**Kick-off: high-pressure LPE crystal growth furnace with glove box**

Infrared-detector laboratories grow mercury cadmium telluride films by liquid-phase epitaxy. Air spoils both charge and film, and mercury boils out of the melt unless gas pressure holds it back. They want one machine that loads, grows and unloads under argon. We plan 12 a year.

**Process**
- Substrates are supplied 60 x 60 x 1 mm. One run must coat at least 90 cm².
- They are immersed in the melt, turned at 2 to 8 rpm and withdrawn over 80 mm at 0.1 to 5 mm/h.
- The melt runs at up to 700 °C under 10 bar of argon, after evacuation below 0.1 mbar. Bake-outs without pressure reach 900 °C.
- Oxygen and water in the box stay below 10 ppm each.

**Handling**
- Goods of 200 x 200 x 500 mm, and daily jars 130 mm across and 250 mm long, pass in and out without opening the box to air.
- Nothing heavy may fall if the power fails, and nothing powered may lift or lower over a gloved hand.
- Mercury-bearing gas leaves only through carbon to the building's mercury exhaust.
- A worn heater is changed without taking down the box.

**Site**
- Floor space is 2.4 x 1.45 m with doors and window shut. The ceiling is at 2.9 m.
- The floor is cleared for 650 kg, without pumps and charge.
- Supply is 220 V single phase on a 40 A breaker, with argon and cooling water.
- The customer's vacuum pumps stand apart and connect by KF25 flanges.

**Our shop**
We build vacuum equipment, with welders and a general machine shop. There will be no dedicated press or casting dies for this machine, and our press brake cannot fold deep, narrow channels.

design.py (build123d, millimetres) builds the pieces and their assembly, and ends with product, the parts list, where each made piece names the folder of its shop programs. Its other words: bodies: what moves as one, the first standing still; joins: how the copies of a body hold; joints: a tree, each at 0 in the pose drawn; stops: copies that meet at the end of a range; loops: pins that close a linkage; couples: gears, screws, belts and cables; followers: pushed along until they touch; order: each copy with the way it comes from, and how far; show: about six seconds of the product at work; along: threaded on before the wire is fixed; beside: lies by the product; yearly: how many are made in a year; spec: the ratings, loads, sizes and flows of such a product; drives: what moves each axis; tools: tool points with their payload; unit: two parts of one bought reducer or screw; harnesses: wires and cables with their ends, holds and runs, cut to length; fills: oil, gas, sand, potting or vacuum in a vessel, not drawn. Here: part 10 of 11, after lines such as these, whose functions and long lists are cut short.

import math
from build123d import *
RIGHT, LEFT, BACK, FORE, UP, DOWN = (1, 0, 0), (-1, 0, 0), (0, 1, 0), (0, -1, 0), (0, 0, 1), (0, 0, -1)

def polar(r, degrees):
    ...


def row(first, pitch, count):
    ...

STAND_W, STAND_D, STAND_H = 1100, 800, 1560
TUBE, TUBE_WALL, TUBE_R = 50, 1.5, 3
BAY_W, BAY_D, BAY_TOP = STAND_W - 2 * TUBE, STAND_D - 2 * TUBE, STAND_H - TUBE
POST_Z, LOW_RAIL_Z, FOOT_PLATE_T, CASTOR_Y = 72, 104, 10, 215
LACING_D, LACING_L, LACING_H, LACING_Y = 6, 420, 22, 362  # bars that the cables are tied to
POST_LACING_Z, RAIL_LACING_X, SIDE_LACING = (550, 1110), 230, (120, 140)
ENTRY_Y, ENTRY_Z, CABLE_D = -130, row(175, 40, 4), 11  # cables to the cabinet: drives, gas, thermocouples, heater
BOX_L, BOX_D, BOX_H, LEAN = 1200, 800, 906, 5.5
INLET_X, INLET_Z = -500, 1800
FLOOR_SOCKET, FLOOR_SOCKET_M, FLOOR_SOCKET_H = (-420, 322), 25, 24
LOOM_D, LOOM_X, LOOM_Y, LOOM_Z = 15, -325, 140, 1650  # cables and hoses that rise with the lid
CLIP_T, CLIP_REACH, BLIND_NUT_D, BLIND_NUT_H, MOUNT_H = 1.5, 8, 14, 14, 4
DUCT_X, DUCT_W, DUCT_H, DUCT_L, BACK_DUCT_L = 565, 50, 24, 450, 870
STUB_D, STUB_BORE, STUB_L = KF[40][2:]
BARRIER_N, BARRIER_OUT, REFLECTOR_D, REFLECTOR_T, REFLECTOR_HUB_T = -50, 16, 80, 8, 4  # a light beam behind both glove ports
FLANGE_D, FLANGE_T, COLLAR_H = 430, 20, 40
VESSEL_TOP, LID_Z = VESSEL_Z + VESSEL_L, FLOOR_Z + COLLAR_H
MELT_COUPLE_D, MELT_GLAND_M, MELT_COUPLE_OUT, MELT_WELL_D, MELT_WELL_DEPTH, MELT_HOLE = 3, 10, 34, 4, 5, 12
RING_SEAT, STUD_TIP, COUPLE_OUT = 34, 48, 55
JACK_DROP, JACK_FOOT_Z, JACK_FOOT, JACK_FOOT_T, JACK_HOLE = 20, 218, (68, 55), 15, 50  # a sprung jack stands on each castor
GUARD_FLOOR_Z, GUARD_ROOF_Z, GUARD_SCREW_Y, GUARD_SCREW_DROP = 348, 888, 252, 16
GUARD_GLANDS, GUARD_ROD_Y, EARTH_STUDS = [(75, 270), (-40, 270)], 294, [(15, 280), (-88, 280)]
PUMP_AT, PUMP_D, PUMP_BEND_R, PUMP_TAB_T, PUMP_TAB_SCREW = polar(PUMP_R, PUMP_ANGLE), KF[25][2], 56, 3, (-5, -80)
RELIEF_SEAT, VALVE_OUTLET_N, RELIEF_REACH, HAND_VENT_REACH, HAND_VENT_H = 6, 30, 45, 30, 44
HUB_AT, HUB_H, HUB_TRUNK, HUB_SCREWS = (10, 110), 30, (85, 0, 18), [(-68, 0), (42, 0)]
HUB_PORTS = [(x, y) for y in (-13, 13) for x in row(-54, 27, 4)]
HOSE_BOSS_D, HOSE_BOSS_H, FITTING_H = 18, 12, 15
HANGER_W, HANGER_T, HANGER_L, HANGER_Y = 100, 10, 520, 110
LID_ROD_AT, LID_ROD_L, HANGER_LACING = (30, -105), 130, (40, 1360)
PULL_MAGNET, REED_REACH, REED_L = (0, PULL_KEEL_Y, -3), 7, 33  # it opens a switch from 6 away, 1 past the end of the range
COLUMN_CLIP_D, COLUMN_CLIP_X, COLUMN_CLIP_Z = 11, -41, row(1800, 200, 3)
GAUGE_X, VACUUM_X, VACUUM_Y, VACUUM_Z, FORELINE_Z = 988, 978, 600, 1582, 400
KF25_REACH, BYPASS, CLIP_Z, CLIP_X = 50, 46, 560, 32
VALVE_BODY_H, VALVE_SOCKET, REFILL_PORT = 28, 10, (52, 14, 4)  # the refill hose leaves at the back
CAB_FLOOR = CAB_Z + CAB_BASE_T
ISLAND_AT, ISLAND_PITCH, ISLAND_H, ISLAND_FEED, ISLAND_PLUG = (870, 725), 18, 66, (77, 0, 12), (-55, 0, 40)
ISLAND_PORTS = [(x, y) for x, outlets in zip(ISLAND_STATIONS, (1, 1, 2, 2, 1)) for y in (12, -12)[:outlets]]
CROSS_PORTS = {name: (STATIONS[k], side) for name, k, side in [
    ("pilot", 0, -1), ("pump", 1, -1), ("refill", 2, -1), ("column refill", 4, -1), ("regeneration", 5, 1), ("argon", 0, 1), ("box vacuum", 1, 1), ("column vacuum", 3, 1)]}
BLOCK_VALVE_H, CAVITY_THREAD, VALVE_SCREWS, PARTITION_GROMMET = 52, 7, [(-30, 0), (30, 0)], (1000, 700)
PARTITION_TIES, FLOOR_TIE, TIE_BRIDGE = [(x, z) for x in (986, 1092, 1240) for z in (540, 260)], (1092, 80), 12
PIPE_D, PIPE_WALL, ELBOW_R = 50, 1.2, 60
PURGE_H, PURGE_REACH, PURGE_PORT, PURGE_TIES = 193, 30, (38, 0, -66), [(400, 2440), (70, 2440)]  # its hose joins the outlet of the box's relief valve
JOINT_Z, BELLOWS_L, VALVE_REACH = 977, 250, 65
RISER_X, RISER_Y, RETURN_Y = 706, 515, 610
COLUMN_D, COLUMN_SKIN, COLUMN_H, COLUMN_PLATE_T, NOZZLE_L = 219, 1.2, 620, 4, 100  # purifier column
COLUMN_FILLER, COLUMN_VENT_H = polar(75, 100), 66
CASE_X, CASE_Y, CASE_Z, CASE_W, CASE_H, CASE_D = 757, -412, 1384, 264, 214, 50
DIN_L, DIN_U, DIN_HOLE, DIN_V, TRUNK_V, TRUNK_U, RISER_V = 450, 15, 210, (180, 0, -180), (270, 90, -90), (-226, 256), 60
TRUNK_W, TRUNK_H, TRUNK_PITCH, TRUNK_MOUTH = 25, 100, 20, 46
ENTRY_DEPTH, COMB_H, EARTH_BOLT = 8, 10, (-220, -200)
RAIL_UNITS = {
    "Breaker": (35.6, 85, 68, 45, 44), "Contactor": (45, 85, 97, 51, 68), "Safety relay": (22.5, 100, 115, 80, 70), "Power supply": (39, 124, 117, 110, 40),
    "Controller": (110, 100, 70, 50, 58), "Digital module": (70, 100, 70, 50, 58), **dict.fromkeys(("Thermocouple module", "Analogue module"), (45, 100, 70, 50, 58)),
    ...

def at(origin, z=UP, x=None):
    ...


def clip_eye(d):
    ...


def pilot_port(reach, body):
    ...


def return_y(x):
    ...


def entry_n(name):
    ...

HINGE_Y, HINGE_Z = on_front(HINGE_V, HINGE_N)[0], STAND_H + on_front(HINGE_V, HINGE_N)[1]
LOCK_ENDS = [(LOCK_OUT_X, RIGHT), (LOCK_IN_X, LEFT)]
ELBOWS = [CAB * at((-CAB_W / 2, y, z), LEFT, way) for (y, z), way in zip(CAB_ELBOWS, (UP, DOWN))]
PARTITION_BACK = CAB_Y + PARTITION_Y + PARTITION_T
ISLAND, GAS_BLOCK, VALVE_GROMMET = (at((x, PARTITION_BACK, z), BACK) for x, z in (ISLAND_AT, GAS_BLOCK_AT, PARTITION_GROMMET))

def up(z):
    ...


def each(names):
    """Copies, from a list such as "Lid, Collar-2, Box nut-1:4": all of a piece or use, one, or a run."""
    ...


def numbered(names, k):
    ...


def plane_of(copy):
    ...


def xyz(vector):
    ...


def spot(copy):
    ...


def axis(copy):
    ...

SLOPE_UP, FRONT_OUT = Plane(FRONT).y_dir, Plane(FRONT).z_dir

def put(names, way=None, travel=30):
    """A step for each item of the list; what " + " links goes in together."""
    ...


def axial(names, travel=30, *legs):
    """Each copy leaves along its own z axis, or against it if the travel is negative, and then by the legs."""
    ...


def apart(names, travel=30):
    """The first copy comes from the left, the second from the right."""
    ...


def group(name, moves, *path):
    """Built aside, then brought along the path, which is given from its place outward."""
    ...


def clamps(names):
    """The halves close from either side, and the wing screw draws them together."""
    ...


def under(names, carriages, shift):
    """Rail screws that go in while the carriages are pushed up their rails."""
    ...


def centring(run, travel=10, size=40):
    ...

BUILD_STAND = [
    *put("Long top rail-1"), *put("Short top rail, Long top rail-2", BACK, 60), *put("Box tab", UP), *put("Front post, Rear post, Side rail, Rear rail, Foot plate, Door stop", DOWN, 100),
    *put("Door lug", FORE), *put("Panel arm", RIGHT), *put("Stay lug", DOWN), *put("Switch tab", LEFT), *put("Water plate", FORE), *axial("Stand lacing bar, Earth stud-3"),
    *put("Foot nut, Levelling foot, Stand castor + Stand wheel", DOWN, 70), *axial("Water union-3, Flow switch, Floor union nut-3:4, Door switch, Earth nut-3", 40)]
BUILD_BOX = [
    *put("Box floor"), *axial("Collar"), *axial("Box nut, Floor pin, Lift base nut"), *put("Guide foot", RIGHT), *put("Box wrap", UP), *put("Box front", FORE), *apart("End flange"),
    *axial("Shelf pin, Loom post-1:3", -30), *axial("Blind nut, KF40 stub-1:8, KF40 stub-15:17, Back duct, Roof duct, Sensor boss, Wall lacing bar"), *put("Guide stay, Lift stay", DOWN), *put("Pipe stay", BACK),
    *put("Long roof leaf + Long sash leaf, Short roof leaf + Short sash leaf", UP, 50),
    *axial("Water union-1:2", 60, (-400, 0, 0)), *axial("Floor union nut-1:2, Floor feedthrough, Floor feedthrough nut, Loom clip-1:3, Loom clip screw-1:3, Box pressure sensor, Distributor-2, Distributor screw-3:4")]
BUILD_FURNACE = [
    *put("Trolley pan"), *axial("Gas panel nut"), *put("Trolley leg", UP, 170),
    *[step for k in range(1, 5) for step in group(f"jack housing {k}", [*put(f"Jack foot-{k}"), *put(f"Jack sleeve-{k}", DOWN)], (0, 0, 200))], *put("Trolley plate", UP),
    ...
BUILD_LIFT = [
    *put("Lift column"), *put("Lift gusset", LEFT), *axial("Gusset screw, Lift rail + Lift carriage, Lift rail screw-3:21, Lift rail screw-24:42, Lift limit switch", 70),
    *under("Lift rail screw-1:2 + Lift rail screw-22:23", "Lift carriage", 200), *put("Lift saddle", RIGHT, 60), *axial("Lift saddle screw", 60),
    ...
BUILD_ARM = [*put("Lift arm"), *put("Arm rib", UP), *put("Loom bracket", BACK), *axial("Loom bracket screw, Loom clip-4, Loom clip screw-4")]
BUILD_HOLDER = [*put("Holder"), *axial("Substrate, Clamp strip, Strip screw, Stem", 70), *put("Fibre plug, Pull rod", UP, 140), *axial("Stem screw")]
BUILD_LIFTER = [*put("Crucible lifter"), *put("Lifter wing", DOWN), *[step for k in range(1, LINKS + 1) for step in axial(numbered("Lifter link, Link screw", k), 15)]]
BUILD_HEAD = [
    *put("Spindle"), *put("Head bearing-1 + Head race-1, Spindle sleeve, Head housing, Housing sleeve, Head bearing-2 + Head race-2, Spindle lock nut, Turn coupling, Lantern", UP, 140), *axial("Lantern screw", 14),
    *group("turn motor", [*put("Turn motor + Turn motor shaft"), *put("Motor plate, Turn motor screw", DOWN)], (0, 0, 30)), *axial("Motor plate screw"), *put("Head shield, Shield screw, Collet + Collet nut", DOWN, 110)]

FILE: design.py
BUILD_STAGE = [
    *put("Stage base"), *axial("Pull rail + Pull carriage, Pull rail screw-1:3 + Pull rail screw-6:14 + Pull rail screw-17:22"),
    *under("Pull rail screw-4:5 + Pull rail screw-15:16", "Pull carriage", 80), *group("pull saddle", [*put("Pull saddle"), *axial("Switch magnet")], (0, -50, 0)), *put("Pull saddle screw", FORE, 50),
    *put("Pull ball screw + Pull ball nut", UP, 350), *axial("Pull nut screw"),
    *put("Lower stage block, Pull foot bearing + Pull foot race, Bearing screw-3:4", DOWN), *put("Upper stage block, Pull top bearing-1 + Pull top race-1, Pull top bearing-2 + Pull top race-2, Bearing screw-1:2, Pull lock nut, Pull coupling", UP, 80),
    *group("pull motor", [*put("Pull motor + Pull motor shaft"), *put("Pull motor bracket, Pull motor screw", DOWN, 50)], (0, 0, 60)), *axial("Stage block screw, Stage back screw, Pull limit switch")]
BUILD_LID = [
    *group("cooled lid", [*put("Lid"), *put("Water jacket", UP)]), *put("Water boss, Lid boss, CF40 neck, Upright, Loom post-4", UP, 40), *put("Hanger, Lid rod", DOWN), *axial("Hanger lacing bar"), *put("Water fitting, Pressure transmitter, CF40 gasket, Motor feedthrough, CF40 screw, Loom clip-5, Loom clip screw-5", UP),
    *group("pull stage", BUILD_STAGE, (0, -40, 0)), *put("Stage top screw, Stage low screw, Stage cover, Stage cover screw", FORE, 70), *group("head", BUILD_HEAD, (0, -60, 0)), *axial("Head screw")]
BUILD_TRAY = [*put("Tray bed"), *put("Tray runner, Tray", UP), *put("Tray pin", DOWN), *axial("Tray screw")]


def hang_doors(k):
    outward = Vector(LOCK_ENDS[k - 1][1])
    pair, four = f"{2 * k - 1}:{2 * k}", f"{4 * k - 3}:{4 * k}"
    large = [*put(f"Swing beam-{k}"), *axial(numbered("Swing bush, Push rod bush, Cylinder stool", k) + f", Stool screw-{pair}, Door cylinder-{k} + Door cylinder rod-{k}, Cylinder screw-{four}, Flow control-{pair}", 90),
             *axial(numbered("Push rod, Lock door", k), -90)]
    small = [*put(f"Mini bar-{k}"), *put(f"Cam pin-{k}", FORE), *axial(f"Mini door-{k}", -30), *axial(f"Mini door screw-{pair}")]
    swung_in = {"turn": {"at": spot(f"Lever pin-{k}"), "axis": xyz(Vector(DOWN).cross(outward)), "angle": 90}}
    return [*axial(numbered("Lock seal, Mini seal, Friction washer", k), 50), *group(f"large door {k}", large, outward * 80), *axial(f"Friction washer-{k + 2}, Swing cap-{k}, Swing spring-{k}, Hose tab-{k}, Swing screw-{k}"),
            *axial(numbered("Hose clip, Hose clip screw", k)), *group(f"small door {k}", small, outward * 40), *put(f"Mini pin-{k}", FORE, 40),
            *[{**step, **swung_in} for step in put(f"Cam lever-{k}", UP)], *put(f"Lever pin-{k}", FORE, 40)]


BUILD_LOCKS = [
    *put("Right sheet"), *axial("Barrier boss"), *put("Lock tube, Lock outer flange, Mini tube, KF40 stub-10", RIGHT, 80), *axial("Lock inner flange, Mini flange, Lock boss, Gauge stem, Swing post, Catch pin, Gas boss-1, Lock lacing bar"),
    *put("Tie bar, Trap lug-1", RIGHT), *put("Latch lug, Door post", UP, 200), *put("Swing stop-1", RIGHT), *put("Swing stop-2", LEFT), *put("Hinge lug, Vacuum pipe, Stop pad", DOWN), *axial("KF25 stub-1"), *group("tray", BUILD_TRAY, (620, 0, 0)),
    *axial("Vacuum gauge-1, Dial gauge, Box filter-1, Gas fitting-1, Lock door switch, Wall union, Wall union nut"), *axial("Glove barrier", 50), *put("Hand valve + Hand valve handle", DOWN),
    *hang_doors(1), *hang_doors(2)]
BUILD_WINDOW = [
    *put("Sash"), *axial("Window handle, Handle screw, Pane gasket, Pane, Pane pad, Bottom glazing bar, Top glazing bar, Side glazing bar, Glazing screw, Upper standoff, Tie mount-3"),
    *axial("Glove port gasket-1:2, Glove port", 40), *axial("Glove port gasket-3:4, Glove port ring", -30), *axial("Glove port screw, Glove ring, Hood bracket, Hood bracket screw"),
    *put("Lamp", -SLOPE_UP, 50), *axial("Lamp screw", 22), *put("Gas spring tube + Gas spring rod", FRONT_OUT, 40), *axial("Strut screw-1:2")]
BUILD_BLOWER = [
    *put("Blower"), *centring(11), *group("suction pipe", [*put("Suction pipe"), *axial("KF40 stub-13:14")], (0, 0, 30)), *centring(12), *put("Circulation valve-1", axis("KF40 ring-12")),
    *centring(13), *axial("Bellows hose-1"), *clamps("KF40 clamp-11:13")]
BUILD_COLUMN = [
    *put("Purifier shell"), *put("Purifier screen, Purifier foot", DOWN, 100), *put("Heater star", UP, COLUMN_H),
    *axial("Purifier top, Purifier nozzle-1, Purifier boss, KF40 stub-18, Gas boss-3"), *axial("Column jacket", COLUMN_H),
    *axial("Purifier nozzle-2, Gas fitting-3, Column vent"), *axial("Column heater", 560), *centring(20), *axial("KF40 blank-6", -30), *clamps("KF40 clamp-20"),
    *centring("9:10"), *put("Circulation valve-2", axis("KF40 ring-10")), *centring(14), *axial("Bellows hose-2"), *clamps("KF40 clamp-10, KF40 clamp-14")]
BUILD_ELECTRICS = [
    *put("Mounting plate"), *axial("DIN rail, Rail screw-1:6"),
    *put(", ".join(sorted(each(", ".join(RAIL_UNITS)), key=spot)), RIGHT, DIN_L + 20), *put("Comb busbar", UP, 10), *axial("Trunking, Rail screw-7:16", TRUNK_H + 15)]
BUILD_DOWNCOMER = [
    *put("Trap shell"), *put("Trap screen, Trap bottom, Down pipe, Pipe ferrule-2", DOWN), *put("Trap lug-2", LEFT), *put("Trap ferrule, Trap gasket", UP),
    *group("top pipe", [*put("Trap lid"), *put("Shut valve, Pipe elbow-2, Purge valve", UP), *put("Top pipe, Pipe elbow-1", FORE), *put("Pipe ferrule-1", LEFT)], (0, 0, 30)), *clamps("Trap clamp")]


def hang(door, first, fittings, *legs):
    """A door on its two pivots; their screws are reached from behind."""
    run = f"{first}:{first + 1}"
    return [*axial(f"Pivot washer-{run}", 10), *group(door.lower(), [*put(door), *fittings], (0, -40, 0)), *axial(numbered("Wave washer, Pivot screw", run), 12, *legs)]


BUILD_PURIFIER = [
    *put("Cabinet base"), *put("Cabinet left side, Cabinet left jamb, Console left side, Cabinet lug-1, Stay post", UP),
    *put("Partition, Cabinet rail, Console, Cabinet right side", RIGHT, 60), *put("Cabinet lug-2", DOWN), *put("Latch keeper", LEFT, 60),
    *put("Cabinet castor + Cabinet wheel", DOWN), *axial("Cabinet castor nut-1:2, Cabinet castor nut-3:4, Plate standoff, Plate nut", 60),
    *axial("Inlet union, Inlet union nut, Earth bolt, Earth bolt nut-1, Earth bolt nut-2, Grommet-5, Valve island"),
    *group("gas block", [*put("Gas block"), *axial("Block valve, Block fitting")], (0, 60, 0)), *axial("Valve screw"),
    *group("blower", BUILD_BLOWER, (80, 60, 0), (0, 0, 800)), *axial("Floor bolt-5:8, Floor nut-5, Floor nut-7", 60), *axial("Floor nut-6", 12, (110, 60, 0), (0, 0, 800)), *axial("Floor nut-8", 12, (60, 0, 0)),
    *group("column", BUILD_COLUMN, Vector(axis("KF40 ring-9")) * -5, (60, 0, 0), (0, 0, 800)), *axial("Floor bolt-1:4"), *axial("Floor nut-1", 12, (-40, 0, 0)), *axial("Floor nut-2, Floor nut-3, Floor nut-4", 60), *clamps("KF40 clamp-9"),
    *axial("Main switch body", -330), *axial("Main switch plate + Main switch knob, Main switch screw, Stop button", 50), *axial("Button nut", 330),
    *axial("Cable gland-1:4, Pedal gland, Conduit elbow-1:2, Gland nut-1:6, Gland nut-7", 60),
    *axial("Door stay-3", 8, (0, -300, 0)), *group("electrics", BUILD_ELECTRICS, (0, -10, 0), (0, 0, 800)), *axial("Plate screw"),
    *hang("Cabinet door", 5, axial("Cabinet latch + Cabinet latch barrel", -30) + axial("Latch screw-3:4, Stay nut-3"), (40, 140, 0)), *axial("Cabinet latch tongue, Tongue screw-2", 15, (-40, 110, 0)),
    *axial("Stay screw-5:6", 15, (0, 135, 0)),
    *axial("Cabinet top", 130), *axial("Vent stub, Gland nut-8, Exhaust fitting-2, Cabinet hatch, Cabinet screw-1:6, Cabinet screw-13:16")]

BUILD_TOUCH_PANEL = [
    *put("Panel case"), *put("Nut plate", BACK), *axial("Conduit elbow-3"), *axial("Gland nut-11", 60, (0, 0, -30), (0, -80, 0)), *axial("Touch panel, Touch panel screw", 60)]
BY_WINDOW = (0, 0, 150), (0, -700, 0)
ORDER = [
    *group("furnace", BUILD_FURNACE),
    *group("box on its stand", [*BUILD_STAND, *group("box", BUILD_BOX, (0, 0, 60)), *axial("Box bolt", 70, (0, -STAND_D, 0)), *put("Vessel seal-2", DOWN), *put("Vessel seal-1", UP)], (0, 0, JACK_DROP), (0, 700, 0)),
    *axial("Vessel bolt-1:6, Vessel bolt-7:12", 45), *group("lift", BUILD_LIFT, (0, 0, 2), (0, -150, 0), (-350, 0, 0)), *axial("Lift bolt-1 + Lift bolt-3", 30, (-300, 0, 0)), *axial("Lift bolt-2 + Lift bolt-4", 45, *BY_WINDOW), *axial("Lift stay screw"),
    *group("arm", BUILD_ARM, (5, 0, 0), (0, 0, 80), (0, -600, 0)), *put("Arm screw", RIGHT), *put("Arm shim", UP),
    *group("holder", BUILD_HOLDER, (0, 0, 930), (750, 0, 0)), *group("lid", BUILD_LID, (0, 0, HANGER_L + COLLAR_H), (950, 0, 0)), *axial("Lid arm screw", 40, *BY_WINDOW),
    *group("guide", [*put("Guide rod"), *put("Guide block", DOWN, 120)], (0, 0, 34), (0, -100, 0), (400, 0, 0)), *axial("Guide block screw", 22, *BY_WINDOW),
    *group("guide eye", [*put("Guide eye"), *axial("Guide pin")], (0, 0, 15), (0, -100, 0), (400, 0, 0)), *axial("Guide stay screw"), *axial("Lid bolt", 45, *BY_WINDOW),
    *group("crucible lifter", BUILD_LIFTER, (0, 0, BLIND_NUT_H), (-BOX_L, 0, 0)),
    *axial("Box filter-2"), *apart("End gasket"), *group("left end", [*put("Left sheet"), *put("KF40 stub-9", LEFT), *put("Reflector post, Reflector, Reflector screw", RIGHT)], (-30, 0, 0)),
    *group("right end", BUILD_LOCKS, (250, 0, 0)), *axial("End screw", 14),
    *axial("Sash seal", 4), *axial("Lower standoff"), *axial("Tie mount-1:2, Tie mount-6:10"), *group("window", BUILD_WINDOW, SLOPE_UP * -35, FRONT_OUT * 60), *axial("Hinge screw, Lock screw, Strut screw-3:4", 22),
    *group("hood", [*put("Hood"), *apart("Hood cap")], FRONT_OUT * 110), *axial("Hood screw"),
    *centring("1:8"), *centring("17:19"), *axial("KF40 blank-1:5, Box feedthrough, Oxygen probe, Moisture probe, Box relief valve", -50), *axial("Port plug, Exhaust fitting-3"), *group("downcomer", BUILD_DOWNCOMER, (30, 0, 0)), *axial("Trap bolt, Trap nut", 20),
    *group("return pipe", [*put("Return pipe"), *axial("KF40 stub-11:12")], (0, 30, 0)), *clamps("KF40 clamp-1:8, KF40 clamp-17:19"),
    *centring("15:16"), *group("purifier", BUILD_PURIFIER, (700, 0, 0)), *put("KF40 clamp-15", RIGHT, 35), {"put": ["KF40 clamp jaw-15"], "path": [[-45, 0, 0], [0, -900, 0]]}, *clamps("KF40 clamp-16"), *put("Cabinet back", BACK), *axial("Cabinet screw-7:12"),
    *put("Mini line", DOWN, 12), *centring(1, size=25), *put("Vacuum valve", BACK), *centring(2, -10, 25),
    *group("foreline", [*put("Foreline"), *axial("KF25 stub-2:3, Gas boss-2, Gas fitting-2"), *put("Pipe clip", BACK, 40)], (0, 0, -10), (0, 60, 0)), *clamps("KF25 clamp"), *axial("Pipe clip screw"),
    *axial("Side panel, Entry panel", -22), *axial("Grommet-1:4"), *axial("Side panel screw-1:3, Side panel screw-7:9", 12, (60, 0, 0)), *axial("Side panel screw-4:6, Side panel screw-10:12", 12, (-60, 0, 0)),
    *axial("Tie mount-4:5"), *group("touch panel", BUILD_TOUCH_PANEL, (0, -40, 0)), *axial("Case screw", 27),
    *hang("Left door", 1, put("Door strip", BACK) + axial("Stay nut-1")), *hang("Right door", 3, axial("Stand latch + Stand latch barrel", -30) + axial("Latch screw-1:2, Stay nut-2")),
    *axial("Stand latch tongue, Tongue screw-1", 30, (320, 0, 0)), *axial("Door stay-1", -30, (60, 0, 0), (0, STAND_D, 0)), *axial("Door stay-2", -30, (-60, 0, 0), (0, STAND_D, 0)),
    *put("Stay screw-1:4", DOWN, 60), *put("Terminal guard", BACK, 300), *axial("Guard screw-1:2", 55, (0, 200, 0)), *axial("Guard screw-3:4", 8, (0, 200, 0)), *axial("Rear panel", -25), *axial("Rear panel screw", 60, (0, -150, 0)), *put("Pedal", UP)]


# ---- Wires, cables and hoses


def end(name, by, where=(0, 0, 0), way=UP, **more):
    """An end, given in its copy's own axes."""
    copy, = each(name)
    plane = Plane(plane_of(copy).location * at(where, way))
    across = plane.z_dir.cross(Vector(more["exit"])) if "exit" in more else plane.x_dir
    return {"on": copy, "by": by, "at": xyz(plane.origin), "out": xyz(plane.z_dir), "row": xyz(across), **more}


def front_entry(name, u=0):
    """Ferrules in the push-in terminals on its lower shoulder."""
    _, high, _, nose, shoulder = RAIL_UNITS[name.partition("-")[0]]
    return end(name, "ferrule", (u, -(high + nose) / 4, 7.5 + shoulder))


def entry(name, u=0, side=-1, **more):
    """Ferrules in the lower or upper terminals of a unit on a rail."""
    kind = name.partition("-")[0]
    return end(name, "ferrule", (u, side * (RAIL_UNITS[kind][1] / 2 - ENTRY_DEPTH), entry_n(kind)), (0, side, 0), **more)


def held(copy, where, way):
    """A clip or gland round the bundle, in its own axes."""
    plane = Plane(plane_of(copy).location * at(where, way))
    return {"by": each(copy)[0], "at": xyz(plane.origin), "along": xyz(plane.z_dir)}


def tied(copy, where, way):
    return {"tie": each(copy)[0], "at": xyz(where), "along": xyz(way)}


def on_pipe(key, copy, across, angle, heights, way=UP):
    """Ties round an upright pipe; across is its diameter and the bundle's together."""
    x, y, _ = plane_of(each(copy)[0]).origin + Vector(polar((across + 1) / 2, angle))
    return {f"{key} {k}": tied(copy, (x, y, z), way) for k, z in enumerate(heights, 1)}


def on_bar(copy, d, angle, places):
    """Ties along a lacing bar, from its middle; at the angle 0 the bundle lies on top of it."""
    bar, (n, v) = plane_of(each(copy)[0]), polar((LACING_D + d + 1) / 2, angle)
    return {f"bar {k}": tied(copy, bar.from_local_coords((u, v, LACING_H + n)), bar.x_dir * math.copysign(1, places[-1] - places[0])) for k, u in enumerate(places, 1)}


def on_partition(column, d):
    return {f"wall {k}": tied("Partition", (x, PARTITION_BACK + d / 2 + 0.5, z), DOWN) for k, (x, z) in enumerate(PARTITION_TIES[2 * column:2 * column + 2], 1)}


def mounted(k, d):
    mount = plane_of(f"Tie mount-{k}")
    return tied(f"Tie mount-{k}", mount.from_local_coords((0, 0, MOUNT_H + d / 2 + 0.5)), mount.y_dir)


def fork(where, way, **more):
    return {"at": xyz(where), "along": xyz(way), **more}


def bundled(*way):
    return {"via": list(way), "cover": "ties"}


CORE_COLOURS = ["white", "brown", "green", "yellow", "grey", "pink", "blue", "red", "black", "violet"]
POLE_COLOURS = {"L": "brown", "N": "blue", "E": "green-yellow"}
CORD_D = 5.2


def cable(kind, d, start, finish, nets, first=1):
    """A core for each net and its current; at the start they take the pins from the first on."""
    return {"kind": kind, "d": d, "from": start, "to": finish,
            "cores": [[net, str(first + k), str(k + 1), CORE_COLOURS[k % 10], amps] for k, (net, amps) in enumerate(nets.items())]}


def hose(d, start, finish, of="PU"):
    return {"kind": f"{of} hose {d}x{d - 2}", "d": d, "from": start, "to": finish}


def line(name, after, start, way, finish, holds=None, **strands):
    """A harness of one run."""
    return {"name": name, "after": each(after)[-1], "ends": {"a": start, "b": finish}, "holds": holds or {}, "runs": [["a", *way, "b"]], **strands}


def cord(name, after, hub, port, way, socket, nets, holds):
    """A cord set from a distributor's port."""
    start = end(f"Distributor-{hub}", "M12 4", (*port, HUB_H), keyed="numbered sleeves")
    return line(f"{name} cord", after, start, way, {**socket, "keyed": "numbered sleeves"}, holds, cables=[cable("4x0.34 cable", CORD_D, "a", "b", nets)])


def phases(motor, amps):
    return {f"{motor} {phase}": amps for phase in ("A+", "A-", "B+", "B-")}


def pair(load, amps):
    return {f"{load} +": amps, f"{load} -": amps}


def sensor(name, *signals):
    return {**pair(name, 0.2), **{f"{name} {signal}": 0.02 for signal in signals}}


PULL_LIMITS = {place: {f"pull {place} +": 0.02, f"pull limit {place}": 0.02} for place in ("low", "high")}
HEAD_NETS = {**phases("pull", 2), **pair("turn", 0.5), **PULL_LIMITS["low"], **PULL_LIMITS["high"]}
BOX_CABLES = [("10x0.34 screened robot cable", 7.9, "lid", HEAD_NETS), ("2x0.25 robot cable", 4.2, "pressure", pair("pressure", 0.02)),
              ("6x0.5 screened cable", 7.2, "lift motor", {**phases("lift", 2.8), **pair("brake", 0.3)}),
              *[("3x0.25 cable", 4.3, place, sensor(f"lift {place}", "limit")) for place in ("low", "high")]]
DRIVE_NETS = {net: amps for *_, nets in BOX_CABLES for net, amps in nets.items()}
HEAD_PINS = {net: f"lid.{k + 1}" for k, net in enumerate(HEAD_NETS)}
HANGER_TIES = {f"bar {k + 1}": tied("Hanger lacing bar-1", (HANGER_LACING[0], HANGER_Y + HANGER_T + LACING_H + 5, z), DOWN) for k, z in enumerate((1520, 1420, 1320, 1180))}

PULL_HEAD = {
    "name": "Pull head", "after": each("Head screw")[-1],
    "ends": {"lid": end("Motor feedthrough", "push-pull 12", (0, 0, 8)), "pull motor": end("Pull motor", "lead", (28.5, 0, 100), RIGHT), "turn motor": end("Turn motor", "lead", (0, -21, 85), FORE),
             "low": end("Pull limit switch-1", "lead", (0, 0, REED_L)), "high": end("Pull limit switch-2", "lead", (0, 0, REED_L))},
    "holds": {"fork": tied("Lid rod-1", (LID_ROD_AT[0] - 6, LID_ROD_AT[1], LID_Z - 45), DOWN), "rod": tied("Lid rod-1", (LID_ROD_AT[0] - 5, LID_ROD_AT[1], LID_Z - LID_ROD_L + 10), DOWN), **HANGER_TIES},
    "runs": [["lid", 60, "fork", 76, "rod"], ["rod", 225, "turn motor"], ["fork", 235, [70, 0, 1570], "pull motor"],
             {"via": ["fork", 320, [62, -40, 1530], [66, 120, 1560], [48, 156, 1556], "bar 1"], "dressed": True},
             ["bar 1", 100, "bar 2", 100, "bar 3", 140, "bar 4", 90, "low"], ["bar 2", 105, "high"]],
    "wires": [[net, HEAD_PINS[net], f"{load}.{k + 1}", f"AWG22 PTFE {CORE_COLOURS[list(HEAD_NETS).index(net)]}", amps]
              for load, nets in (("pull motor", phases("pull", 2)), *PULL_LIMITS.items())
              for k, (net, amps) in enumerate(nets.items())],
    "cables": [cable("2x0.14 PTFE flex cable", 2.6, "lid", "turn motor", pair("turn", 0.5), list(HEAD_NETS).index("turn +") + 1)]}

LID_LOOM = {
    "name": "Lid loom", "after": each("Lid bolt")[-1],
    "ends": {"floor": end("Floor feedthrough", "M23 26", (0, 0, FLOOR_SOCKET_H)), "lid": end("Motor feedthrough", "push-pull 12", (0, 0, -19), DOWN, exit=xyz(BACK)),
             "pressure": end("Pressure transmitter", "lead", (9, 0, 50), RIGHT), "lift motor": end("Lift motor", "lead", (-18, 0, 94)),
             "low": end("Lift limit switch-1", "lead", (0, 0, 36)), "high": end("Lift limit switch-2", "lead", (0, 0, 36)),
             **{f"union {k}": end(f"Water union-{k}", "fitting", (0, 0, 14)) for k in (1, 2)}, **{f"jacket {k}": end(f"Water fitting-{k}", "fitting", (0, 0, FITTING_H)) for k in (1, 2)}},
    "holds": {"plug": fork((*FLOOR_SOCKET, 1680), UP), "hoses": fork((-422, 358, 1810), UP),
              **{f"clip {k}": held(f"Loom clip-{k}", clip_eye(LOOM_D), way) for k, way in enumerate((BACK, BACK, FORE, FORE, FORE), 1)},
              **{f"column {k}": held(f"Column clip-{k}", clip_eye(COLUMN_CLIP_D), BACK) for k in (1, 2, 3)}},
    "runs": [["floor", 29, "plug", 145, "hoses", 95, "clip 1", 180, "clip 2", 180, [-375, 375, 2140], "clip 3"], ["clip 3", 680, [LOOM_X, 330, 1640], "clip 4"], bundled("clip 4", 275, "clip 5"),
             ["clip 5", 210, "lid"], ["clip 5", 120, "pressure"], ["clip 5", 165, "jacket 1"], ["clip 5", 240, "jacket 2"], ["union 1", 250, "hoses"], ["union 2", 260, "hoses"],
             ["plug", 315, "column 1", 200, "column 2", 200, "column 3", 152, "lift motor"], ["column 3", 255, [-465, 30, 2330], "high"], ["plug", 270, "low"]],
    "cables": [cable(kind, d, "floor", load, nets, list(DRIVE_NETS).index(next(iter(nets))) + 1) for kind, d, load, nets in BOX_CABLES] + [hose(6, f"union {k}", f"jacket {k}") for k in (1, 2)]}

LINE_TIE_PITCH = 110
UP_THE_LINE = ["line 1", LINE_TIE_PITCH, "line 2", LINE_TIE_PITCH, "line 3"]
# Cord sets from the distributor's ports: load, its socket, the way there, nets
GAS_CORDS = [
    ("Flow valve", end("Gas valve-1", "M12 4", (0, 26, 54), BACK), [290], pair("flow valve", 0.35)),
    ("Fill valve", end("Gas valve-2", "M12 4", (0, 26, 54), BACK, exit=xyz(LEFT)), [265, [-70, 10, 245]], pair("fill valve", 0.35)),
    ("Flow controller", end("Flow controller", "M12 4", (0, 24, 95), BACK), [287], sensor("argon", "set", "flow")),
    ("Door switch", end("Door switch", "M12 4", (0, 0, 60)), [595, [200, -80, 260]], sensor("door", "shut 1", "shut 2")),
    ("Flow switch", end("Flow switch", "M12 4", (34, 0, 44), RIGHT), [410, [-130, 240, 250]], pair("water", 0.02)),
    ("Exhaust valve", end("Exhaust valve-1", "M12 4", (40, 26, 29), BACK), [500, [150, 150, 270], [215, 255, 290], *UP_THE_LINE, 745, [205, 240, 800], [215, 240, 1150]], pair("exhaust valve", 0.35)),
    ("Pump valve", end("Pump valve", "M12 4", (-50, 18, -48), DOWN, exit=xyz(RIGHT)), [375, [100, 190, 255], [134, 250, 295], *UP_THE_LINE, 385, [145, 238, 800], [150, 238, 930]], pair("pump valve", 0.4)),
    ("Pump gauge", end("Vacuum gauge-2", "lead", (-12, 0, 30), LEFT), [520, [120, 170, 235], [215, 300, 290], *UP_THE_LINE, 205], sensor("pump gauge", "signal"))]
LINE_CORDS = {"Exhaust valve": -20, "Pump valve": 200, "Pump gauge": 40}  # where each lies round the pump line
GAS_NETS = {net: amps for *_, nets in GAS_CORDS for net, amps in nets.items()}


def on_pump_line(angle, d):
    return on_pipe("line", "Pump line", PUMP_D + d, angle, row(440, LINE_TIE_PITCH, 3))


CORD_SETS = [cord(name, "Vessel bolt", 1, port, way, socket, nets, on_pump_line(LINE_CORDS[name], CORD_D) if name in LINE_CORDS else {})
             for (name, socket, way, nets), port in zip(GAS_CORDS, HUB_PORTS[:5] + HUB_PORTS[:4:-1])]

ZONE_NETS = {f"zone {zone} {pole}": amps for zone, amps in ((1, 8.2), (2, 10.9), (3, 8.2)) for pole in "LN"}
HEATER_NETS = {**ZONE_NETS, "PE": 0}
TERMINALS = sorted(each("Terminal, Earth terminal-2:5"), key=spot)
HEATER_X, COUPLE_X = (x for x, _ in GUARD_GLANDS)
POST_TIES = {f"post {k}": tied(f"Stand lacing bar-{1 + (z > 800)}", (LACING_H - BAY_W / 2, LACING_Y - 12, z), DOWN) for k, z in enumerate((1220, 1080, 940, 720, 550, 380), 1)}
RAIL_TIES = {f"rail {k}": tied(f"Stand lacing bar-{3 + (x > 0)}", (x, LACING_Y, LOW_RAIL_Z + TUBE + LACING_H + over), RIGHT) for k, (x, over) in enumerate(((-320, 9), (-80, 9), (130, 13), (300, 15), (380, 15)), 1)}
SIDE_TIES = {f"side {k}": tied("Stand lacing bar-5", (BAY_W / 2 - LACING_H, y, SIDE_LACING[1] + 15), FORE) for k, y in enumerate((220, 140), 1)}

STAND_LOOM = {
    "name": "Stand loom", "after": "Grommet-4",
    "ends": {"floor": end("Floor feedthrough", "M23 26", (0, 0, -FLOOR_SOCKET_H), DOWN, fitted_in_place=True), "drives": end("Drive interface", "D-sub 25", (0, 0, 47.5), exit=xyz(LEFT), fitted_in_place=True),
             **{f"union {k}": end(f"Water union-{k}", "fitting", (0, 0, -22), DOWN) for k in (1, 2)},
             "water in": end("Water union-3", "fitting", (0, 0, 14)), "water out": end("Flow switch", "fitting", (0, 0, 74)),
             **{f"couple {k}": end(f"Thermocouple-{k}", "lead", (0, 0, COUPLE_OUT)) for k in (1, 2, 3)}, "couple 4": end("Melt couple", "screw", (0, 0, MELT_COUPLE_OUT)),
             **{f"input {k}": front_entry("Thermocouple module", u) for k, u in zip((4, 1, 2, 3), row(-15, 10, 4))}, **{f"limiter {k}": front_entry(f"Temperature limiter-{k}") for k in (1, 2, 3)},
             "guard": fork((*GUARD_GLANDS[0], GUARD_FLOOR_Z + 25), UP, by="strip"), "cabinet": fork((930, -135, 130), RIGHT, by="strip"),
             **{f"stud {k}": end(f"Power feedthrough-{k}", "ring M8", (0, 0, RING_SEAT), RIGHT if k == 1 else LEFT, row=axis(f"Power feedthrough-{k}")) for k in range(1, 7)},
             "stud 7": end("Earth stud-1", "ring M6", (0, 0, 3), RIGHT, row=xyz(UP)), **{f"terminal {k}": entry(copy) for k, copy in enumerate(TERMINALS[:len(HEATER_NETS)], 1)}},
    "holds": {"top": fork((-430, 328, 1380), DOWN), **POST_TIES, **RAIL_TIES, **SIDE_TIES, "inputs": fork((920, -125, 280), RIGHT), "couples": fork((*GUARD_GLANDS[1], GUARD_FLOOR_Z + 22), UP),
              **{f"gland {k}": held(f"Cable gland-{k}", (0, 0, 6), UP) for k in (1, 3, 4, 5, 6)},
              **{f"heater {k}": tied("Guard rod-1", (HEATER_X, GUARD_ROD_Y - 8, z), UP) for k, z in enumerate((440, 640, 790), 1)},
              **{f"couples {k}": tied("Guard rod-2", (COUPLE_X, GUARD_ROD_Y - 8, z), UP) for k, z in enumerate((540, 715), 1)}},
    "runs": [["floor", 96, "top", 180, "post 1", 140, "post 2", 140, "post 3", 221, "post 4", 170, "post 5", 170, "post 6", 290, "rail 1", 240, "rail 2", 211, "rail 3", 171, "rail 4", 80, "rail 5"],
             bundled("rail 5", 205, "side 1", 80, "side 2"), ["union 1", 180, "top"], ["union 2", 185, "top"], ["post 6", 240, "water in"], ["post 6", 200, "water out"],
             ["side 2", 410, spot("Grommet-1"), "gland 1", 205, "drives"],
             bundled("side 2", 430, spot("Grommet-3"), "gland 3", 280, "inputs"), *[["inputs", length, f"input {k}"] for k, length in enumerate((132, 140, 150, 128), 1)],
             *[["inputs", length, f"limiter {k}"] for k, length in enumerate((187, 197, 208), 1)],
             ["side 2", 450, spot("Grommet-4"), "gland 4", 345, "cabinet"], *[["cabinet", length, f"terminal {k}"] for k, length in enumerate(row(180, 5, 7), 1)],
             bundled("rail 3", 300, "gland 6"), ["gland 6", 31, "couples", 175, "couples 1", 176, "couples 2"],
             ["rail 3", 470, [60, 290, 235], [-10, 190, 270], [0, 50, 262], "couple 4"], ["couples", 100, "couple 1"], ["couples 1", 110, "couple 2"], ["couples 2", 110, "couple 3"],
             ["rail 4", 410, "gland 5", 34, "guard", 75, "heater 1", 201, "heater 2", 151, "heater 3"], ["guard", 65, "stud 7"], ["guard", 70, "stud 1"],
             ["heater 1", 95, "stud 2"], ["heater 1", 110, "stud 3"], ["heater 2", 95, "stud 4"], ["heater 2", 115, "stud 5"], ["heater 3", 95, "stud 6"]],
    "wires": [[net, f"{strip}.{k}", f"{place} {k}.1", f"2.5 mm2 PTFE {POLE_COLOURS[net[-1]]}", amps]
              for strip, place in (("guard", "stud"), ("cabinet", "terminal")) for k, (net, amps) in enumerate(HEATER_NETS.items(), 1)],
    "cables": [cable("25x0.34 screened cable", CABLE_D, "floor", "drives", DRIVE_NETS), hose(6, "union 1", "water in"), hose(6, "union 2", "water out"),
               {"kind": "7x2.5 PTFE cable", "d": 10.5, "from": "cabinet", "to": "guard",
                "cores": [[net, str(k), str(k), POLE_COLOURS[net[-1]], amps] for k, (net, amps) in enumerate(HEATER_NETS.items(), 1)]},
               *[cable(f"2x0.22 PTFE type {kind} compensating cable", 3.3, f"couple {k}", f"input {k}", pair(f"couple {k}", 0.001)) for k, kind in enumerate("CCCS", 1)],
               *[cable("2x0.22 PTFE type C compensating cable", 3.3, f"couple {k}", f"limiter {k}", pair(f"limit couple {k}", 0.001), 3) for k in (1, 2, 3)]]}

GAS_TRUNK = {
    "name": "Gas trunk", "after": "Grommet-4",
    "ends": {"distributor": end("Distributor-1", "M23 26", HUB_TRUNK, RIGHT), "cabinet": end("Gas interface", "D-sub 25", (0, 0, 47.5), fitted_in_place=True, keyed="a coding pin")},
    "holds": {"gland": held("Cable gland-2", (0, 0, 6), UP)},
    "runs": [["distributor", 595, spot("Grommet-2"), "gland", 350, [860, -180, 215], "cabinet"]], "cables": [cable("21x0.34 screened cable", CABLE_D, "distributor", "cabinet", GAS_NETS)]}

TRAP_ENDS, EXHAUST_HOSE = [end(copy, "fitting", (0, 0, FITTING_H)) for copy in each("Exhaust fitting-4, Exhaust fitting-1, Exhaust fitting-5")], [hose(8, "a", "b", "PTFE")]
FURNACE_HARNESSES = [
    PULL_HEAD, LID_LOOM, STAND_LOOM, GAS_TRUNK, *CORD_SETS,
    line("Exhaust hose", "Pump line screw", end("Exhaust valve-1", "fitting", (0, 0, 66)), [235], TRAP_ENDS[0], cables=EXHAUST_HOSE),
    line("Hand vent hose", "Pump line screw", end("Hand vent", "fitting", (0, HAND_VENT_REACH, VALVE_OUTLET_N), BACK), [620, [-215, -40, 1275], [-185, 120, 1245], [-110, 185, 1190]], TRAP_ENDS[2], cables=EXHAUST_HOSE),
    line("Vent hose", "Pump line screw", end("Vent union", "fitting", (0, 0, 14)), [305, *UP_THE_LINE, 680, [150, 345, 820], [70, 355, 1130]], TRAP_ENDS[1], on_pump_line(100, 8), cables=EXHAUST_HOSE),
    line("Bond", "Vessel bolt", end("Earth stud-2", "ring M6", (0, 0, 3), BACK, row=xyz(DOWN)), [300], end("Earth stud-3", "ring M6", (0, 0, 3), RIGHT, row=xyz(FORE)), wires=[["PE", "a.1", "b.1", "6 mm2 green-yellow", 0]])]

# Cord sets from the distributor behind the box: load, its socket, the way there, holds, nets
PAST_THE_TRAP = [[600, 480, 1745], [650, 400, 1745], [670, 310, 1735]]
LAMP_HOLDS = {place: mounted(k, CORD_D) for k, place in enumerate(("foot", "roof", "sash"), 1)}
BOX_CORDS = [
    ("Box pressure", end("Box pressure sensor", "M12 4", (0, 0, 72), exit=xyz(DOWN)), [200, "bar 1", 240, "bar 2", 435], on_bar("Wall lacing bar", CORD_D, -70, (-170, 70)), pair("box pressure", 0.02)),
    ("Oxygen", end("Oxygen probe", "M12 4", (0, 0, -92), DOWN, exit=xyz(DOWN)), [230, "bar 1", 240, "bar 2", 355], on_bar("Wall lacing bar", CORD_D, 0, (-170, 70)), sensor("oxygen", "signal")),
    ("Moisture", end("Moisture probe", "M12 4", (0, 0, -92), DOWN, exit=xyz(DOWN)), [260, "bar 1", 240, "bar 2", 295], on_bar("Wall lacing bar", CORD_D, 70, (-170, 70)), sensor("moisture", "signal")),
    ("Lamp", end("Lamp", "lead", (400, -12, 8), FORE), [190, "foot", 1505, [DUCT_X, 412, 2440], [DUCT_X, 385, 2478], "roof", 215, [DUCT_X - 5, HINGE_Y, HINGE_Z], "sash", 150], LAMP_HOLDS, pair("lamp", 0.6)),
    ("Vacuum gauge", end("Vacuum gauge-1", "lead", (0, 12, 30), BACK), [395, *PAST_THE_TRAP, "bar 1", 140, "bar 2", 490, [980, 290, 1823], [GAUGE_X, 235, 1965]], on_bar("Lock lacing bar", CORD_D, -90, (-170, -30)), sensor("vacuum", "signal")),
    ("Outer door", end("Lock door switch-1", "lead", (0, 0, 36)), [415, *PAST_THE_TRAP, "bar 1", 310, "bar 2", 140], on_bar("Lock lacing bar", CORD_D, 90, (-170, 140)), sensor("outer door", "shut")),
    ("Inner door", end("Lock door switch-2", "lead", (0, 0, 36)), [440, *PAST_THE_TRAP], {}, sensor("inner door", "shut")),
    ("Glove barrier", end("Glove barrier", "M12 4", (0, 0, BARRIER_OUT), exit=xyz(UP)), [440, *PAST_THE_TRAP[:2], "wall 1", 310, "wall 2", 280, "wall 3", 240],
     {f"wall {k}": mounted(k + 7, CORD_D) for k in (1, 2, 3)}, sensor("gloves", "out 1", "out 2"))]
BOX_NETS = {net: amps for *_, nets in BOX_CORDS for net, amps in nets.items()}
INTO_THE_CABINET = [[770, 480, 960], [810, 440, 800], [840, 220, 700]]

# Mains cables to the purifier's loads and the socket in the box; each is stripped under its three terminals
LOADS, LOAD_D = {"blower": 2, "column": 3, "socket": 4}, 8
LOAD_TERMINALS = {load: TERMINALS[first:first + 3] for load, first in zip(LOADS, row(len(HEATER_NETS), 3, len(LOADS)))}
RETURN_WAY = Vector(INLET_X - RISER_X, RETURN_Y - RISER_Y).normalized()


def poles(load, amps):
    return {f"{load} L": amps, f"{load} N": amps, f"{load} PE": 0}


def mains(kind, d, start, finish, nets):
    return {"kind": kind, "d": d, "from": start, "to": finish, "cores": [[net, str(k), str(k), POLE_COLOURS[net[-1]], amps] for k, (net, amps) in enumerate(nets.items(), 1)]}


def fanned(harness, strip, where, way, terminals, lengths, size, nets, parting=None):
    """Strips a cable, and leads each core to a terminal, from the strip or from where they part."""
    harness["ends"][strip] = fork(where, way, by="strip")
    for k, (terminal, length, (net, amps)) in enumerate(zip(terminals, lengths, nets.items())):
        harness["ends"][terminal] = entry(terminal)
        harness["runs"].append([parting or strip, length, terminal])
        harness.setdefault("wires", []).append([net, f"{strip}.{k + 1}", f"{terminal}.1", f"{size} mm2 {POLE_COLOURS.get(net[-1], CORE_COLOURS[k])}", amps])
    return harness


LOAD_CABLES = {
    "name": "Load cables", "after": "KF40 clamp jaw-16",
    "ends": {"blower": end("Blower", "lead", (88, 0, 50), RIGHT), "column": end("Column heater", "lead", (0, 0, 30)), "socket": end("Box feedthrough", "lead", (0, 0, -35), DOWN)},
    "holds": {"floor": tied("Cabinet base", (*FLOOR_TIE, CAB_FLOOR + 9), FORE), **on_partition(1, 14), **on_pipe("riser", "Return pipe", STUB_D + LOAD_D, 40, (1640, 1370, 1100), DOWN),
              **{f"return {k}": tied("Return pipe", (x, return_y(x) + (STUB_D + LOAD_D + 1) / 2, INLET_Z), -RETURN_WAY) for k, x in enumerate(row(-60, 300, 3), 1)}},
    "runs": [["socket", 380, [-200, 630, 1720], "return 1", 301, "return 2", 301, "return 3", 295, "riser 1", 270, "riser 2", 270, "riser 3", 995, *INTO_THE_CABINET, "wall 1", 280, "wall 2", 260, [FLOOR_TIE[0], 130, 130], "floor"],
             ["column", 575, [1000, 300, 790], "wall 1"], ["blower", 310, [1070, 160, 95], "floor"], *[["floor", 80, f"{load} strip"] for load in LOADS]],
    "cables": [mains("3x1.5 cable", LOAD_D, load, f"{load} strip", poles(load, amps)) for load, amps in LOADS.items()]}
for load, amps in LOADS.items():
    fanned(LOAD_CABLES, f"{load} strip", (spot(LOAD_TERMINALS[load][1])[0], 5, CAB_FLOOR + 15), FORE, LOAD_TERMINALS[load], row(105, 0, 3), 1.5, poles(load, amps))

SUPPLY_NETS, PEDAL_NETS = poles("supply", 36), {"pedal +": 0.02, "pedal up": 0.01, "pedal down": 0.01}
ELBOW_MOUTH = (40, 0, 26)
SUPPLY = fanned({
    "name": "Supply", "after": "KF40 clamp jaw-16", "ends": {"wall": {"by": "open", "at": [610, 690, 7], "out": xyz(FORE)}}, "holds": {"elbow": held("Conduit elbow-2", ELBOW_MOUTH, LEFT), "fork": fork((700, -250, 195), RIGHT)},
    "runs": [["wall", 1050, [610, -120, 7], "elbow", 15, "strip", 81, "fork"]], "cables": [mains("3x10 PTFE cable", 13.5, "wall", "strip", SUPPLY_NETS)]},
    "strip", (ELBOWS[1] * Pos(25, 0, 26)).position, UP, each("Mains terminal, Mains earth terminal"), row(295, 5, 3), 10, SUPPLY_NETS, "fork")
PEDAL_LEAD = fanned({
    "name": "Pedal lead", "ends": {"pedal": end("Pedal", "lead", (0, 75, 30), BACK)}, "holds": {"gland": held("Pedal gland-1", (0, 0, 6), DOWN)},
    "runs": [["pedal", 455, [1420, -280, 6], [1426, -135, 70], "gland", 135, "strip"]], "cables": [cable("3x1.5 grey rubber cable", CABLE_D, "pedal", "strip", PEDAL_NETS)]},
    "strip", (1200, -70, 110), LEFT, TERMINALS[-3:], row(140, -5, 3), 1.5, PEDAL_NETS)

# Argon drives the doors and angle valves, and fills the box; the gas block's valves join the box with the pump and the large antechamber
BLOCK_PORTS = {name: end(copy, "fitting", (0, 0, FITTING_H)) for name, copy in zip((*CROSS_PORTS, "box", "column"), each("Block fitting"))}
GAS_ENDS = {name: end(f"Gas fitting-{k}", "fitting", (0, 0, FITTING_H)) for k, name in enumerate(("refill", "pump", "column"), 1)}
PILOTS = [end("Valve island", "fitting", (*port, ISLAND_H)) for port in ISLAND_PORTS]
CONTROLS = [end(copy, "fitting", (0, 22, 12), BACK) for copy in each("Flow control")]
WALL_INSIDE, WALL_OUTSIDE = ([end(copy, "fitting", where, way) for copy in each("Wall union")] for where, way in (((0, 0, 14), UP), ((0, 0, -22), DOWN)))


def hoses(name, after, lines, holds, runs):
    """Each line is a hose 6 from its end "a" to its end "b"."""
    return {"name": name, "after": each(after)[-1], "ends": {f"{key} {side}": port for key, ports in lines.items() for side, port in zip("ab", ports)},
            "holds": holds, "runs": runs, "cables": [hose(6, f"{key} a", f"{key} b") for key in lines]}


RISING = {"outer shut": (PILOTS[2], CONTROLS[1]), "outer open": (PILOTS[3], CONTROLS[0]), "inner shut": (PILOTS[4], WALL_OUTSIDE[0]), "inner open": (PILOTS[5], WALL_OUTSIDE[1]),
          "vacuum": (PILOTS[6], end("Vacuum valve", "fitting", pilot_port(KF25_REACH, 48), RIGHT, after="Vacuum valve-1")), "box": (BLOCK_PORTS["box"], WALL_OUTSIDE[2]),
          "pump": (BLOCK_PORTS["pump"], {**GAS_ENDS["pump"], "after": each("Pipe clip screw")[0]}), "refill": (BLOCK_PORTS["refill"], GAS_ENDS["refill"]),
          "column refill": (BLOCK_PORTS["column refill"], WALL_OUTSIDE[4])}
FEEDS = {**{gas: (BLOCK_PORTS[gas], end(f"Inlet union-{k}", "fitting", (0, 0, -22), DOWN)) for k, gas in enumerate(("argon", "regeneration"), 1)}, "column": (BLOCK_PORTS["column"], GAS_ENDS["column"])}
VALVE_CABLES = [("10x0.25 cable", 6.8, "island", {net: amps for k in range(1, 6) for net, amps in pair(f"pilot {k}", 0.05).items()}),
                *[("2x0.25 cable", 3.8, f"valve {k}", pair(f"gas valve {k}", 0.35)) for k in range(1, 7)]]
VALVE_NETS = [net for *_, nets in VALVE_CABLES for net in nets]

BOX_HARNESSES = [
    SUPPLY, PEDAL_LEAD, LOAD_CABLES,
    *[cord(name, "KF40 clamp jaw-16", 2, port, way, socket, nets, holds) for (name, socket, way, holds, nets), port in zip(BOX_CORDS, HUB_PORTS)],
    line("Box trunk", "KF40 clamp jaw-16", end("Distributor-2", "M23 26", HUB_TRUNK, RIGHT), [385, "riser 1", 230, "riser 2", 910, *INTO_THE_CABINET, "wall 1", 280, "wall 2", 520, [986, 70, 130], [986, -60, 86], [986, -160, 140]],
         end("Box interface", "D-sub 25", (0, 0, 47.5), keyed="a coding pin"), {**on_pipe("riser", "Return pipe", STUB_D + CABLE_D, -70, (1330, 1100), DOWN), **on_partition(0, CABLE_D)},
         cables=[cable("25x0.34 screened cable", CABLE_D, "a", "b", BOX_NETS)]),
    {"name": "Touch panel cable", "after": each("Case screw")[-1],
     "ends": {"panel": end("Touch panel", "lead", (-95.9, 58, -CASE_D / 2), LEFT), "controller": end("Controller", "D-sub 9", (0, 0, 77.5), fitted_in_place=True)},
     "holds": {"top": held("Conduit elbow-3", ELBOW_MOUTH, RIGHT), "foot": held("Conduit elbow-1", ELBOW_MOUTH, LEFT), "stand 1": mounted(4, 13), "stand 2": mounted(5, 13)},
     "runs": [["panel", 85, "top"], {"via": ["top", 275, [575, -300, 1520], "stand 1", 350, "stand 2", 230, "foot"], "cover": "grey conduit 10"}, ["foot", 610, [760, -170, 790], [835, -215, 440], "controller"]],
     "cables": [cable("4x0.25 cable", 4.5, "panel", "controller", sensor("panel", "A", "B"))]},
    line("Cabinet bond", "Plate screw", end("Plate screw-1", "ring M6", (0, 0, 0), RIGHT, row=xyz(FORE)), [170], end("Earth bolt nut-1", "ring M6", (0, 0, 5.2), RIGHT, row=xyz(UP)), wires=[["PE", "a.1", "b.1", "10 mm2 green-yellow", 0]]),
    {"name": "Valve loom", "after": each("Plate screw")[-1],
     "ends": {"module": end("Digital module", "D-sub 25", (0, 0, 77.5), fitted_in_place=True, keyed="a coding pin"), "island": end("Valve island", "D-sub 15", ISLAND_PLUG, row=xyz(UP)),
              **{f"valve {k}": end(f"Block valve-{k}", "lead", (0, 0, BLOCK_VALVE_H)) for k in range(1, 7)}},
     "holds": {"fork": fork((VALVE_GROMMET * up(70)).position, BACK)},
     "runs": [{"via": ["module", 585, [960, -170, 600], spot("Grommet-5"), "fork"], "cover": "spiral"}, *[["fork", length, load] for (_, _, load, _), length in zip(VALVE_CABLES, (220, 110, 140, 170, 205, 235, 270))]],
     "cables": [cable(kind, d, "module", load, nets, VALVE_NETS.index(next(iter(nets))) + 1) for kind, d, load, nets in VALVE_CABLES]},
    hoses("Rising hoses", "KF40 clamp jaw-16", RISING,
          {"fork": fork((900, 260, 790), (-0.5, 0.866, 0)), **on_pipe("pipe", "Down pipe", PIPE_D + 22, 80, (1080, 1200, 1480)), **on_pipe("foreline", "Foreline", PUMP_D + 6, 90, (1420,)),
           **on_bar("Lock lacing bar", 10.5, 0, (0, 170)), "clip": held("Hose clip-1", clip_eye(COLUMN_CLIP_D), FORE)},
          [*[[f"{key} a", length, "fork"] for key, length in zip(RISING, (200, 195, 205, 195, 205, 315, 365, 390, 440))], bundled("fork", 460, [790, 420, 870], "pipe 1", 120, "pipe 2", 280, "pipe 3"),
           ["pipe 2", 365, "pump b"], ["pipe 2", 470, [940, 620, 1330], "foreline 1", 165, "vacuum b"],
           ["pipe 3", 300, [790, 340, 1570], "refill b"], ["pipe 3", 285, "inner shut b"], ["pipe 3", 250, [700, 400, 1630], "inner open b"], ["pipe 3", 210, "box b"], ["pipe 3", 180, "column refill b"],
           ["pipe 3", 390, [800, 340, 1690], "bar 1", 170, "bar 2", 570, [1200, 380, 1850], [1290, 410, 1990], "clip"], ["clip", 290, "outer shut b"], ["clip", 290, "outer open b"]]),
    hoses("Inner door hoses", "End screw", {"shut": (WALL_INSIDE[0], CONTROLS[3]), "open": (WALL_INSIDE[1], CONTROLS[2])}, {"fork": fork((510, 365, 1780), UP), "clip": held("Hose clip-2", clip_eye(COLUMN_CLIP_D), FORE)},
          [["shut a", 125, "fork"], ["open a", 170, "fork"], bundled("fork", 235, "clip"), ["clip", 290, "shut b"], ["clip", 290, "open b"]]),
    hoses("Gas feeds", "Plate screw", FEEDS, on_partition(2, 13),
          [["argon a", 240, [1150, 70, 600], "wall 1", 280, "wall 2"], ["regeneration a", 137, "wall 1"], ["column a", 192, "wall 1"], *[["wall 2", length, f"{key} b"] for key, length in zip(FEEDS, (635, 630, 535))]]),
    *[line(name, after, start, way, finish, cables=[hose(6, "a", "b")]) for name, after, start, way, finish in (
        ("Pilot feed", "Valve screw", BLOCK_PORTS["pilot"], [225, [1040, 70, 790]], end("Valve island", "fitting", ISLAND_FEED, RIGHT)),
        ("Vacuum link", "Valve screw", BLOCK_PORTS["column vacuum"], [95], BLOCK_PORTS["box vacuum"]),
        ("Suction pilot", "Plate screw", PILOTS[0], [345], end("Circulation valve-1", "fitting", pilot_port(VALVE_REACH, 64), RIGHT)),
        ("Return pilot", "Plate screw", PILOTS[1], [505, [815, 380, 570]], end("Circulation valve-2", "fitting", pilot_port(VALVE_REACH, 64), RIGHT)),
        ("Small refill", "Mini line", WALL_OUTSIDE[3], [240], end("Hand valve", "fitting", REFILL_PORT, BACK)))],
    line("Regeneration vent", "Exhaust fitting-2", end("Column vent", "fitting", (0, 0, COLUMN_VENT_H)), [235], end("Exhaust fitting-2", "fitting", (0, 0, FITTING_H)), cables=EXHAUST_HOSE),
    line("Purge hose", "KF40 clamp jaw-16", end("Purge valve", "fitting", (0, PURGE_REACH, PURGE_H), BACK), [495, [690, 490, 2410], [530, 465, 2440], "wall 1", 331, "wall 2", 215],
         end("Exhaust fitting-3", "fitting", (0, 0, FITTING_H)), {f"wall {k}": mounted(k + 5, 8) for k in (1, 2)}, cables=EXHAUST_HOSE)]

# Wires in the cabinet's ducts: nets, mm2, amps, and the terminals that each is looped through; ^ is a unit's upper row
MAINS_WIRES = [*[(f"supply {pole}", 10, 36, f"^Mains terminal-{k}, switch in") for k, pole in enumerate("LN", 1)], ("bus L, bus N", 10, 36, "switch out, comb")]
POWER_WIRES = [
    *[wire for k, amps in enumerate(list(ZONE_NETS.values())[::2], 1) for wire in (
        (f"fused {k} L", 2.5, amps, f"Breaker-{k}, ^Contactor-1"), (f"enabled {k} L", 2.5, amps, f"Contactor-1, ^Zone relay-{k}"),
        (f"zone {k} L", 2.5, amps, f"^Zone relay-{k}, ^Terminal-{2 * k - 1}"), (f"zone {k} N", 2.5, amps, f"Breaker-{k}, ^Terminal-{2 * k}"))],
    ("purifier L, purifier N", 1.5, 5, "Breaker-4, ^Contactor-2, ^Contactor-3"), ("control L, control N", 1.5, 1.2, "Breaker-6, Power supply"),
    *[(f"{load} {pole}", 1.5, amps, f"{source}, ^{terminal}")
      for (load, amps), source in zip(LOADS.items(), ("Contactor-2", "Contactor-3", "Breaker-5")) for pole, terminal in zip("LN", LOAD_TERMINALS[load])]]
CONTROL_WIRES = [
    ("+24V", 1.5, 9, "^Power supply, ^Fuse terminal-1, ^Fuse terminal-2, ^Fuse terminal-3"), ("power 24V", 1, 4, "Fuse terminal-3, ^Safety relay"), ("PE", 1.5, 0, "Power supply, Earth terminal-1"),
    *[(net, 0.75, 3, f"{source}, ^Safety relay, ^Temperature limiter-3, ^Temperature limiter-2, ^Temperature limiter-1, ^Analogue module, ^Thermocouple module, ^Digital module, ^Controller")
      for net, source in (("logic 24V", "Fuse terminal-1"), ("0V", "^Power supply"))],
    ("field 24V", 0.75, 2, "Fuse terminal-2, ^Terminal-13, ^Box interface, ^Gas interface, ^Drive interface"),
    ("0V", 0.75, 3, "^Power supply, ^Zone relay-3, ^Zone relay-2, ^Zone relay-1, ^Box interface, ^Gas interface, ^Drive interface"),
    ("0V", 0.5, 0.5, "^Power supply, ^Contactor-3, ^Contactor-2, ^Contactor-1"),
    ("0V", 1, 4, "^Power supply, ^Speed controller, ^Stepper driver-2, ^Stepper driver-1"), ("drives 24V", 1, 4, "^Safety relay, ^Speed controller, ^Stepper driver-1"),
    ("lift 24V", 1, 4, "^Safety relay, ^Stepper driver-2"), ("gloves out 1, gloves out 2", 0.5, 0.02, "^Box interface, Safety relay"),
    ("stop 1 out, stop 1 back, stop 2 out, stop 2 back", 0.5, 0.03, "^Safety relay, stop"), ("door shut 1, door shut 2", 0.5, 0.02, "^Gas interface, Safety relay"), ("safe", 0.5, 0.01, "Safety relay, Controller"),
    ("heat wanted", 0.5, 0.2, "Controller, Safety relay"), ("heat allowed", 0.5, 0.2, "^Safety relay, ^Temperature limiter-3"),
    *[(f"zone {k} cool", 0.5, 0.2, f"^Temperature limiter-{k}, ^Temperature limiter-{k - 1}") for k in (3, 2)], ("heat on", 0.5, 0.2, "^Temperature limiter-1, ^Contactor-1"),
    ("blower on", 0.5, 0.2, "^Controller, ^Contactor-2"), ("column on", 0.5, 0.2, "^Controller, ^Contactor-3"), *[(f"zone {k} on", 0.5, 0.02, f"Controller, ^Zone relay-{k}") for k in (1, 2, 3)],
    *[wire for k, (motor, amps) in enumerate((("pull", 2), ("lift", 2.8)), 1) for wire in (
        (f"{motor} step, {motor} direction", 0.5, 0.02, f"^Controller, ^Stepper driver-{k}"), (", ".join(phases(motor, amps)), 0.5, amps, f"Stepper driver-{k}, ^Drive interface"))],
    ("turn speed", 0.5, 0.01, "^Analogue module, ^Speed controller"), ("turn +, turn -", 0.5, 0.5, "Speed controller, ^Drive interface"),
    ("brake +", 0.5, 0.3, "Stepper driver-2, ^Drive interface"), ("flow valve +, fill valve +, exhaust valve +, pump valve +", 0.5, 0.4, "Digital module, ^Gas interface"), ("lamp +", 0.5, 0.6, "Digital module, ^Box interface"),
    ("pull limit low, pull limit high, lift low limit, lift high limit", 0.5, 0.02, "^Drive interface, Controller"), ("water -", 0.5, 0.02, "^Gas interface, Controller"),
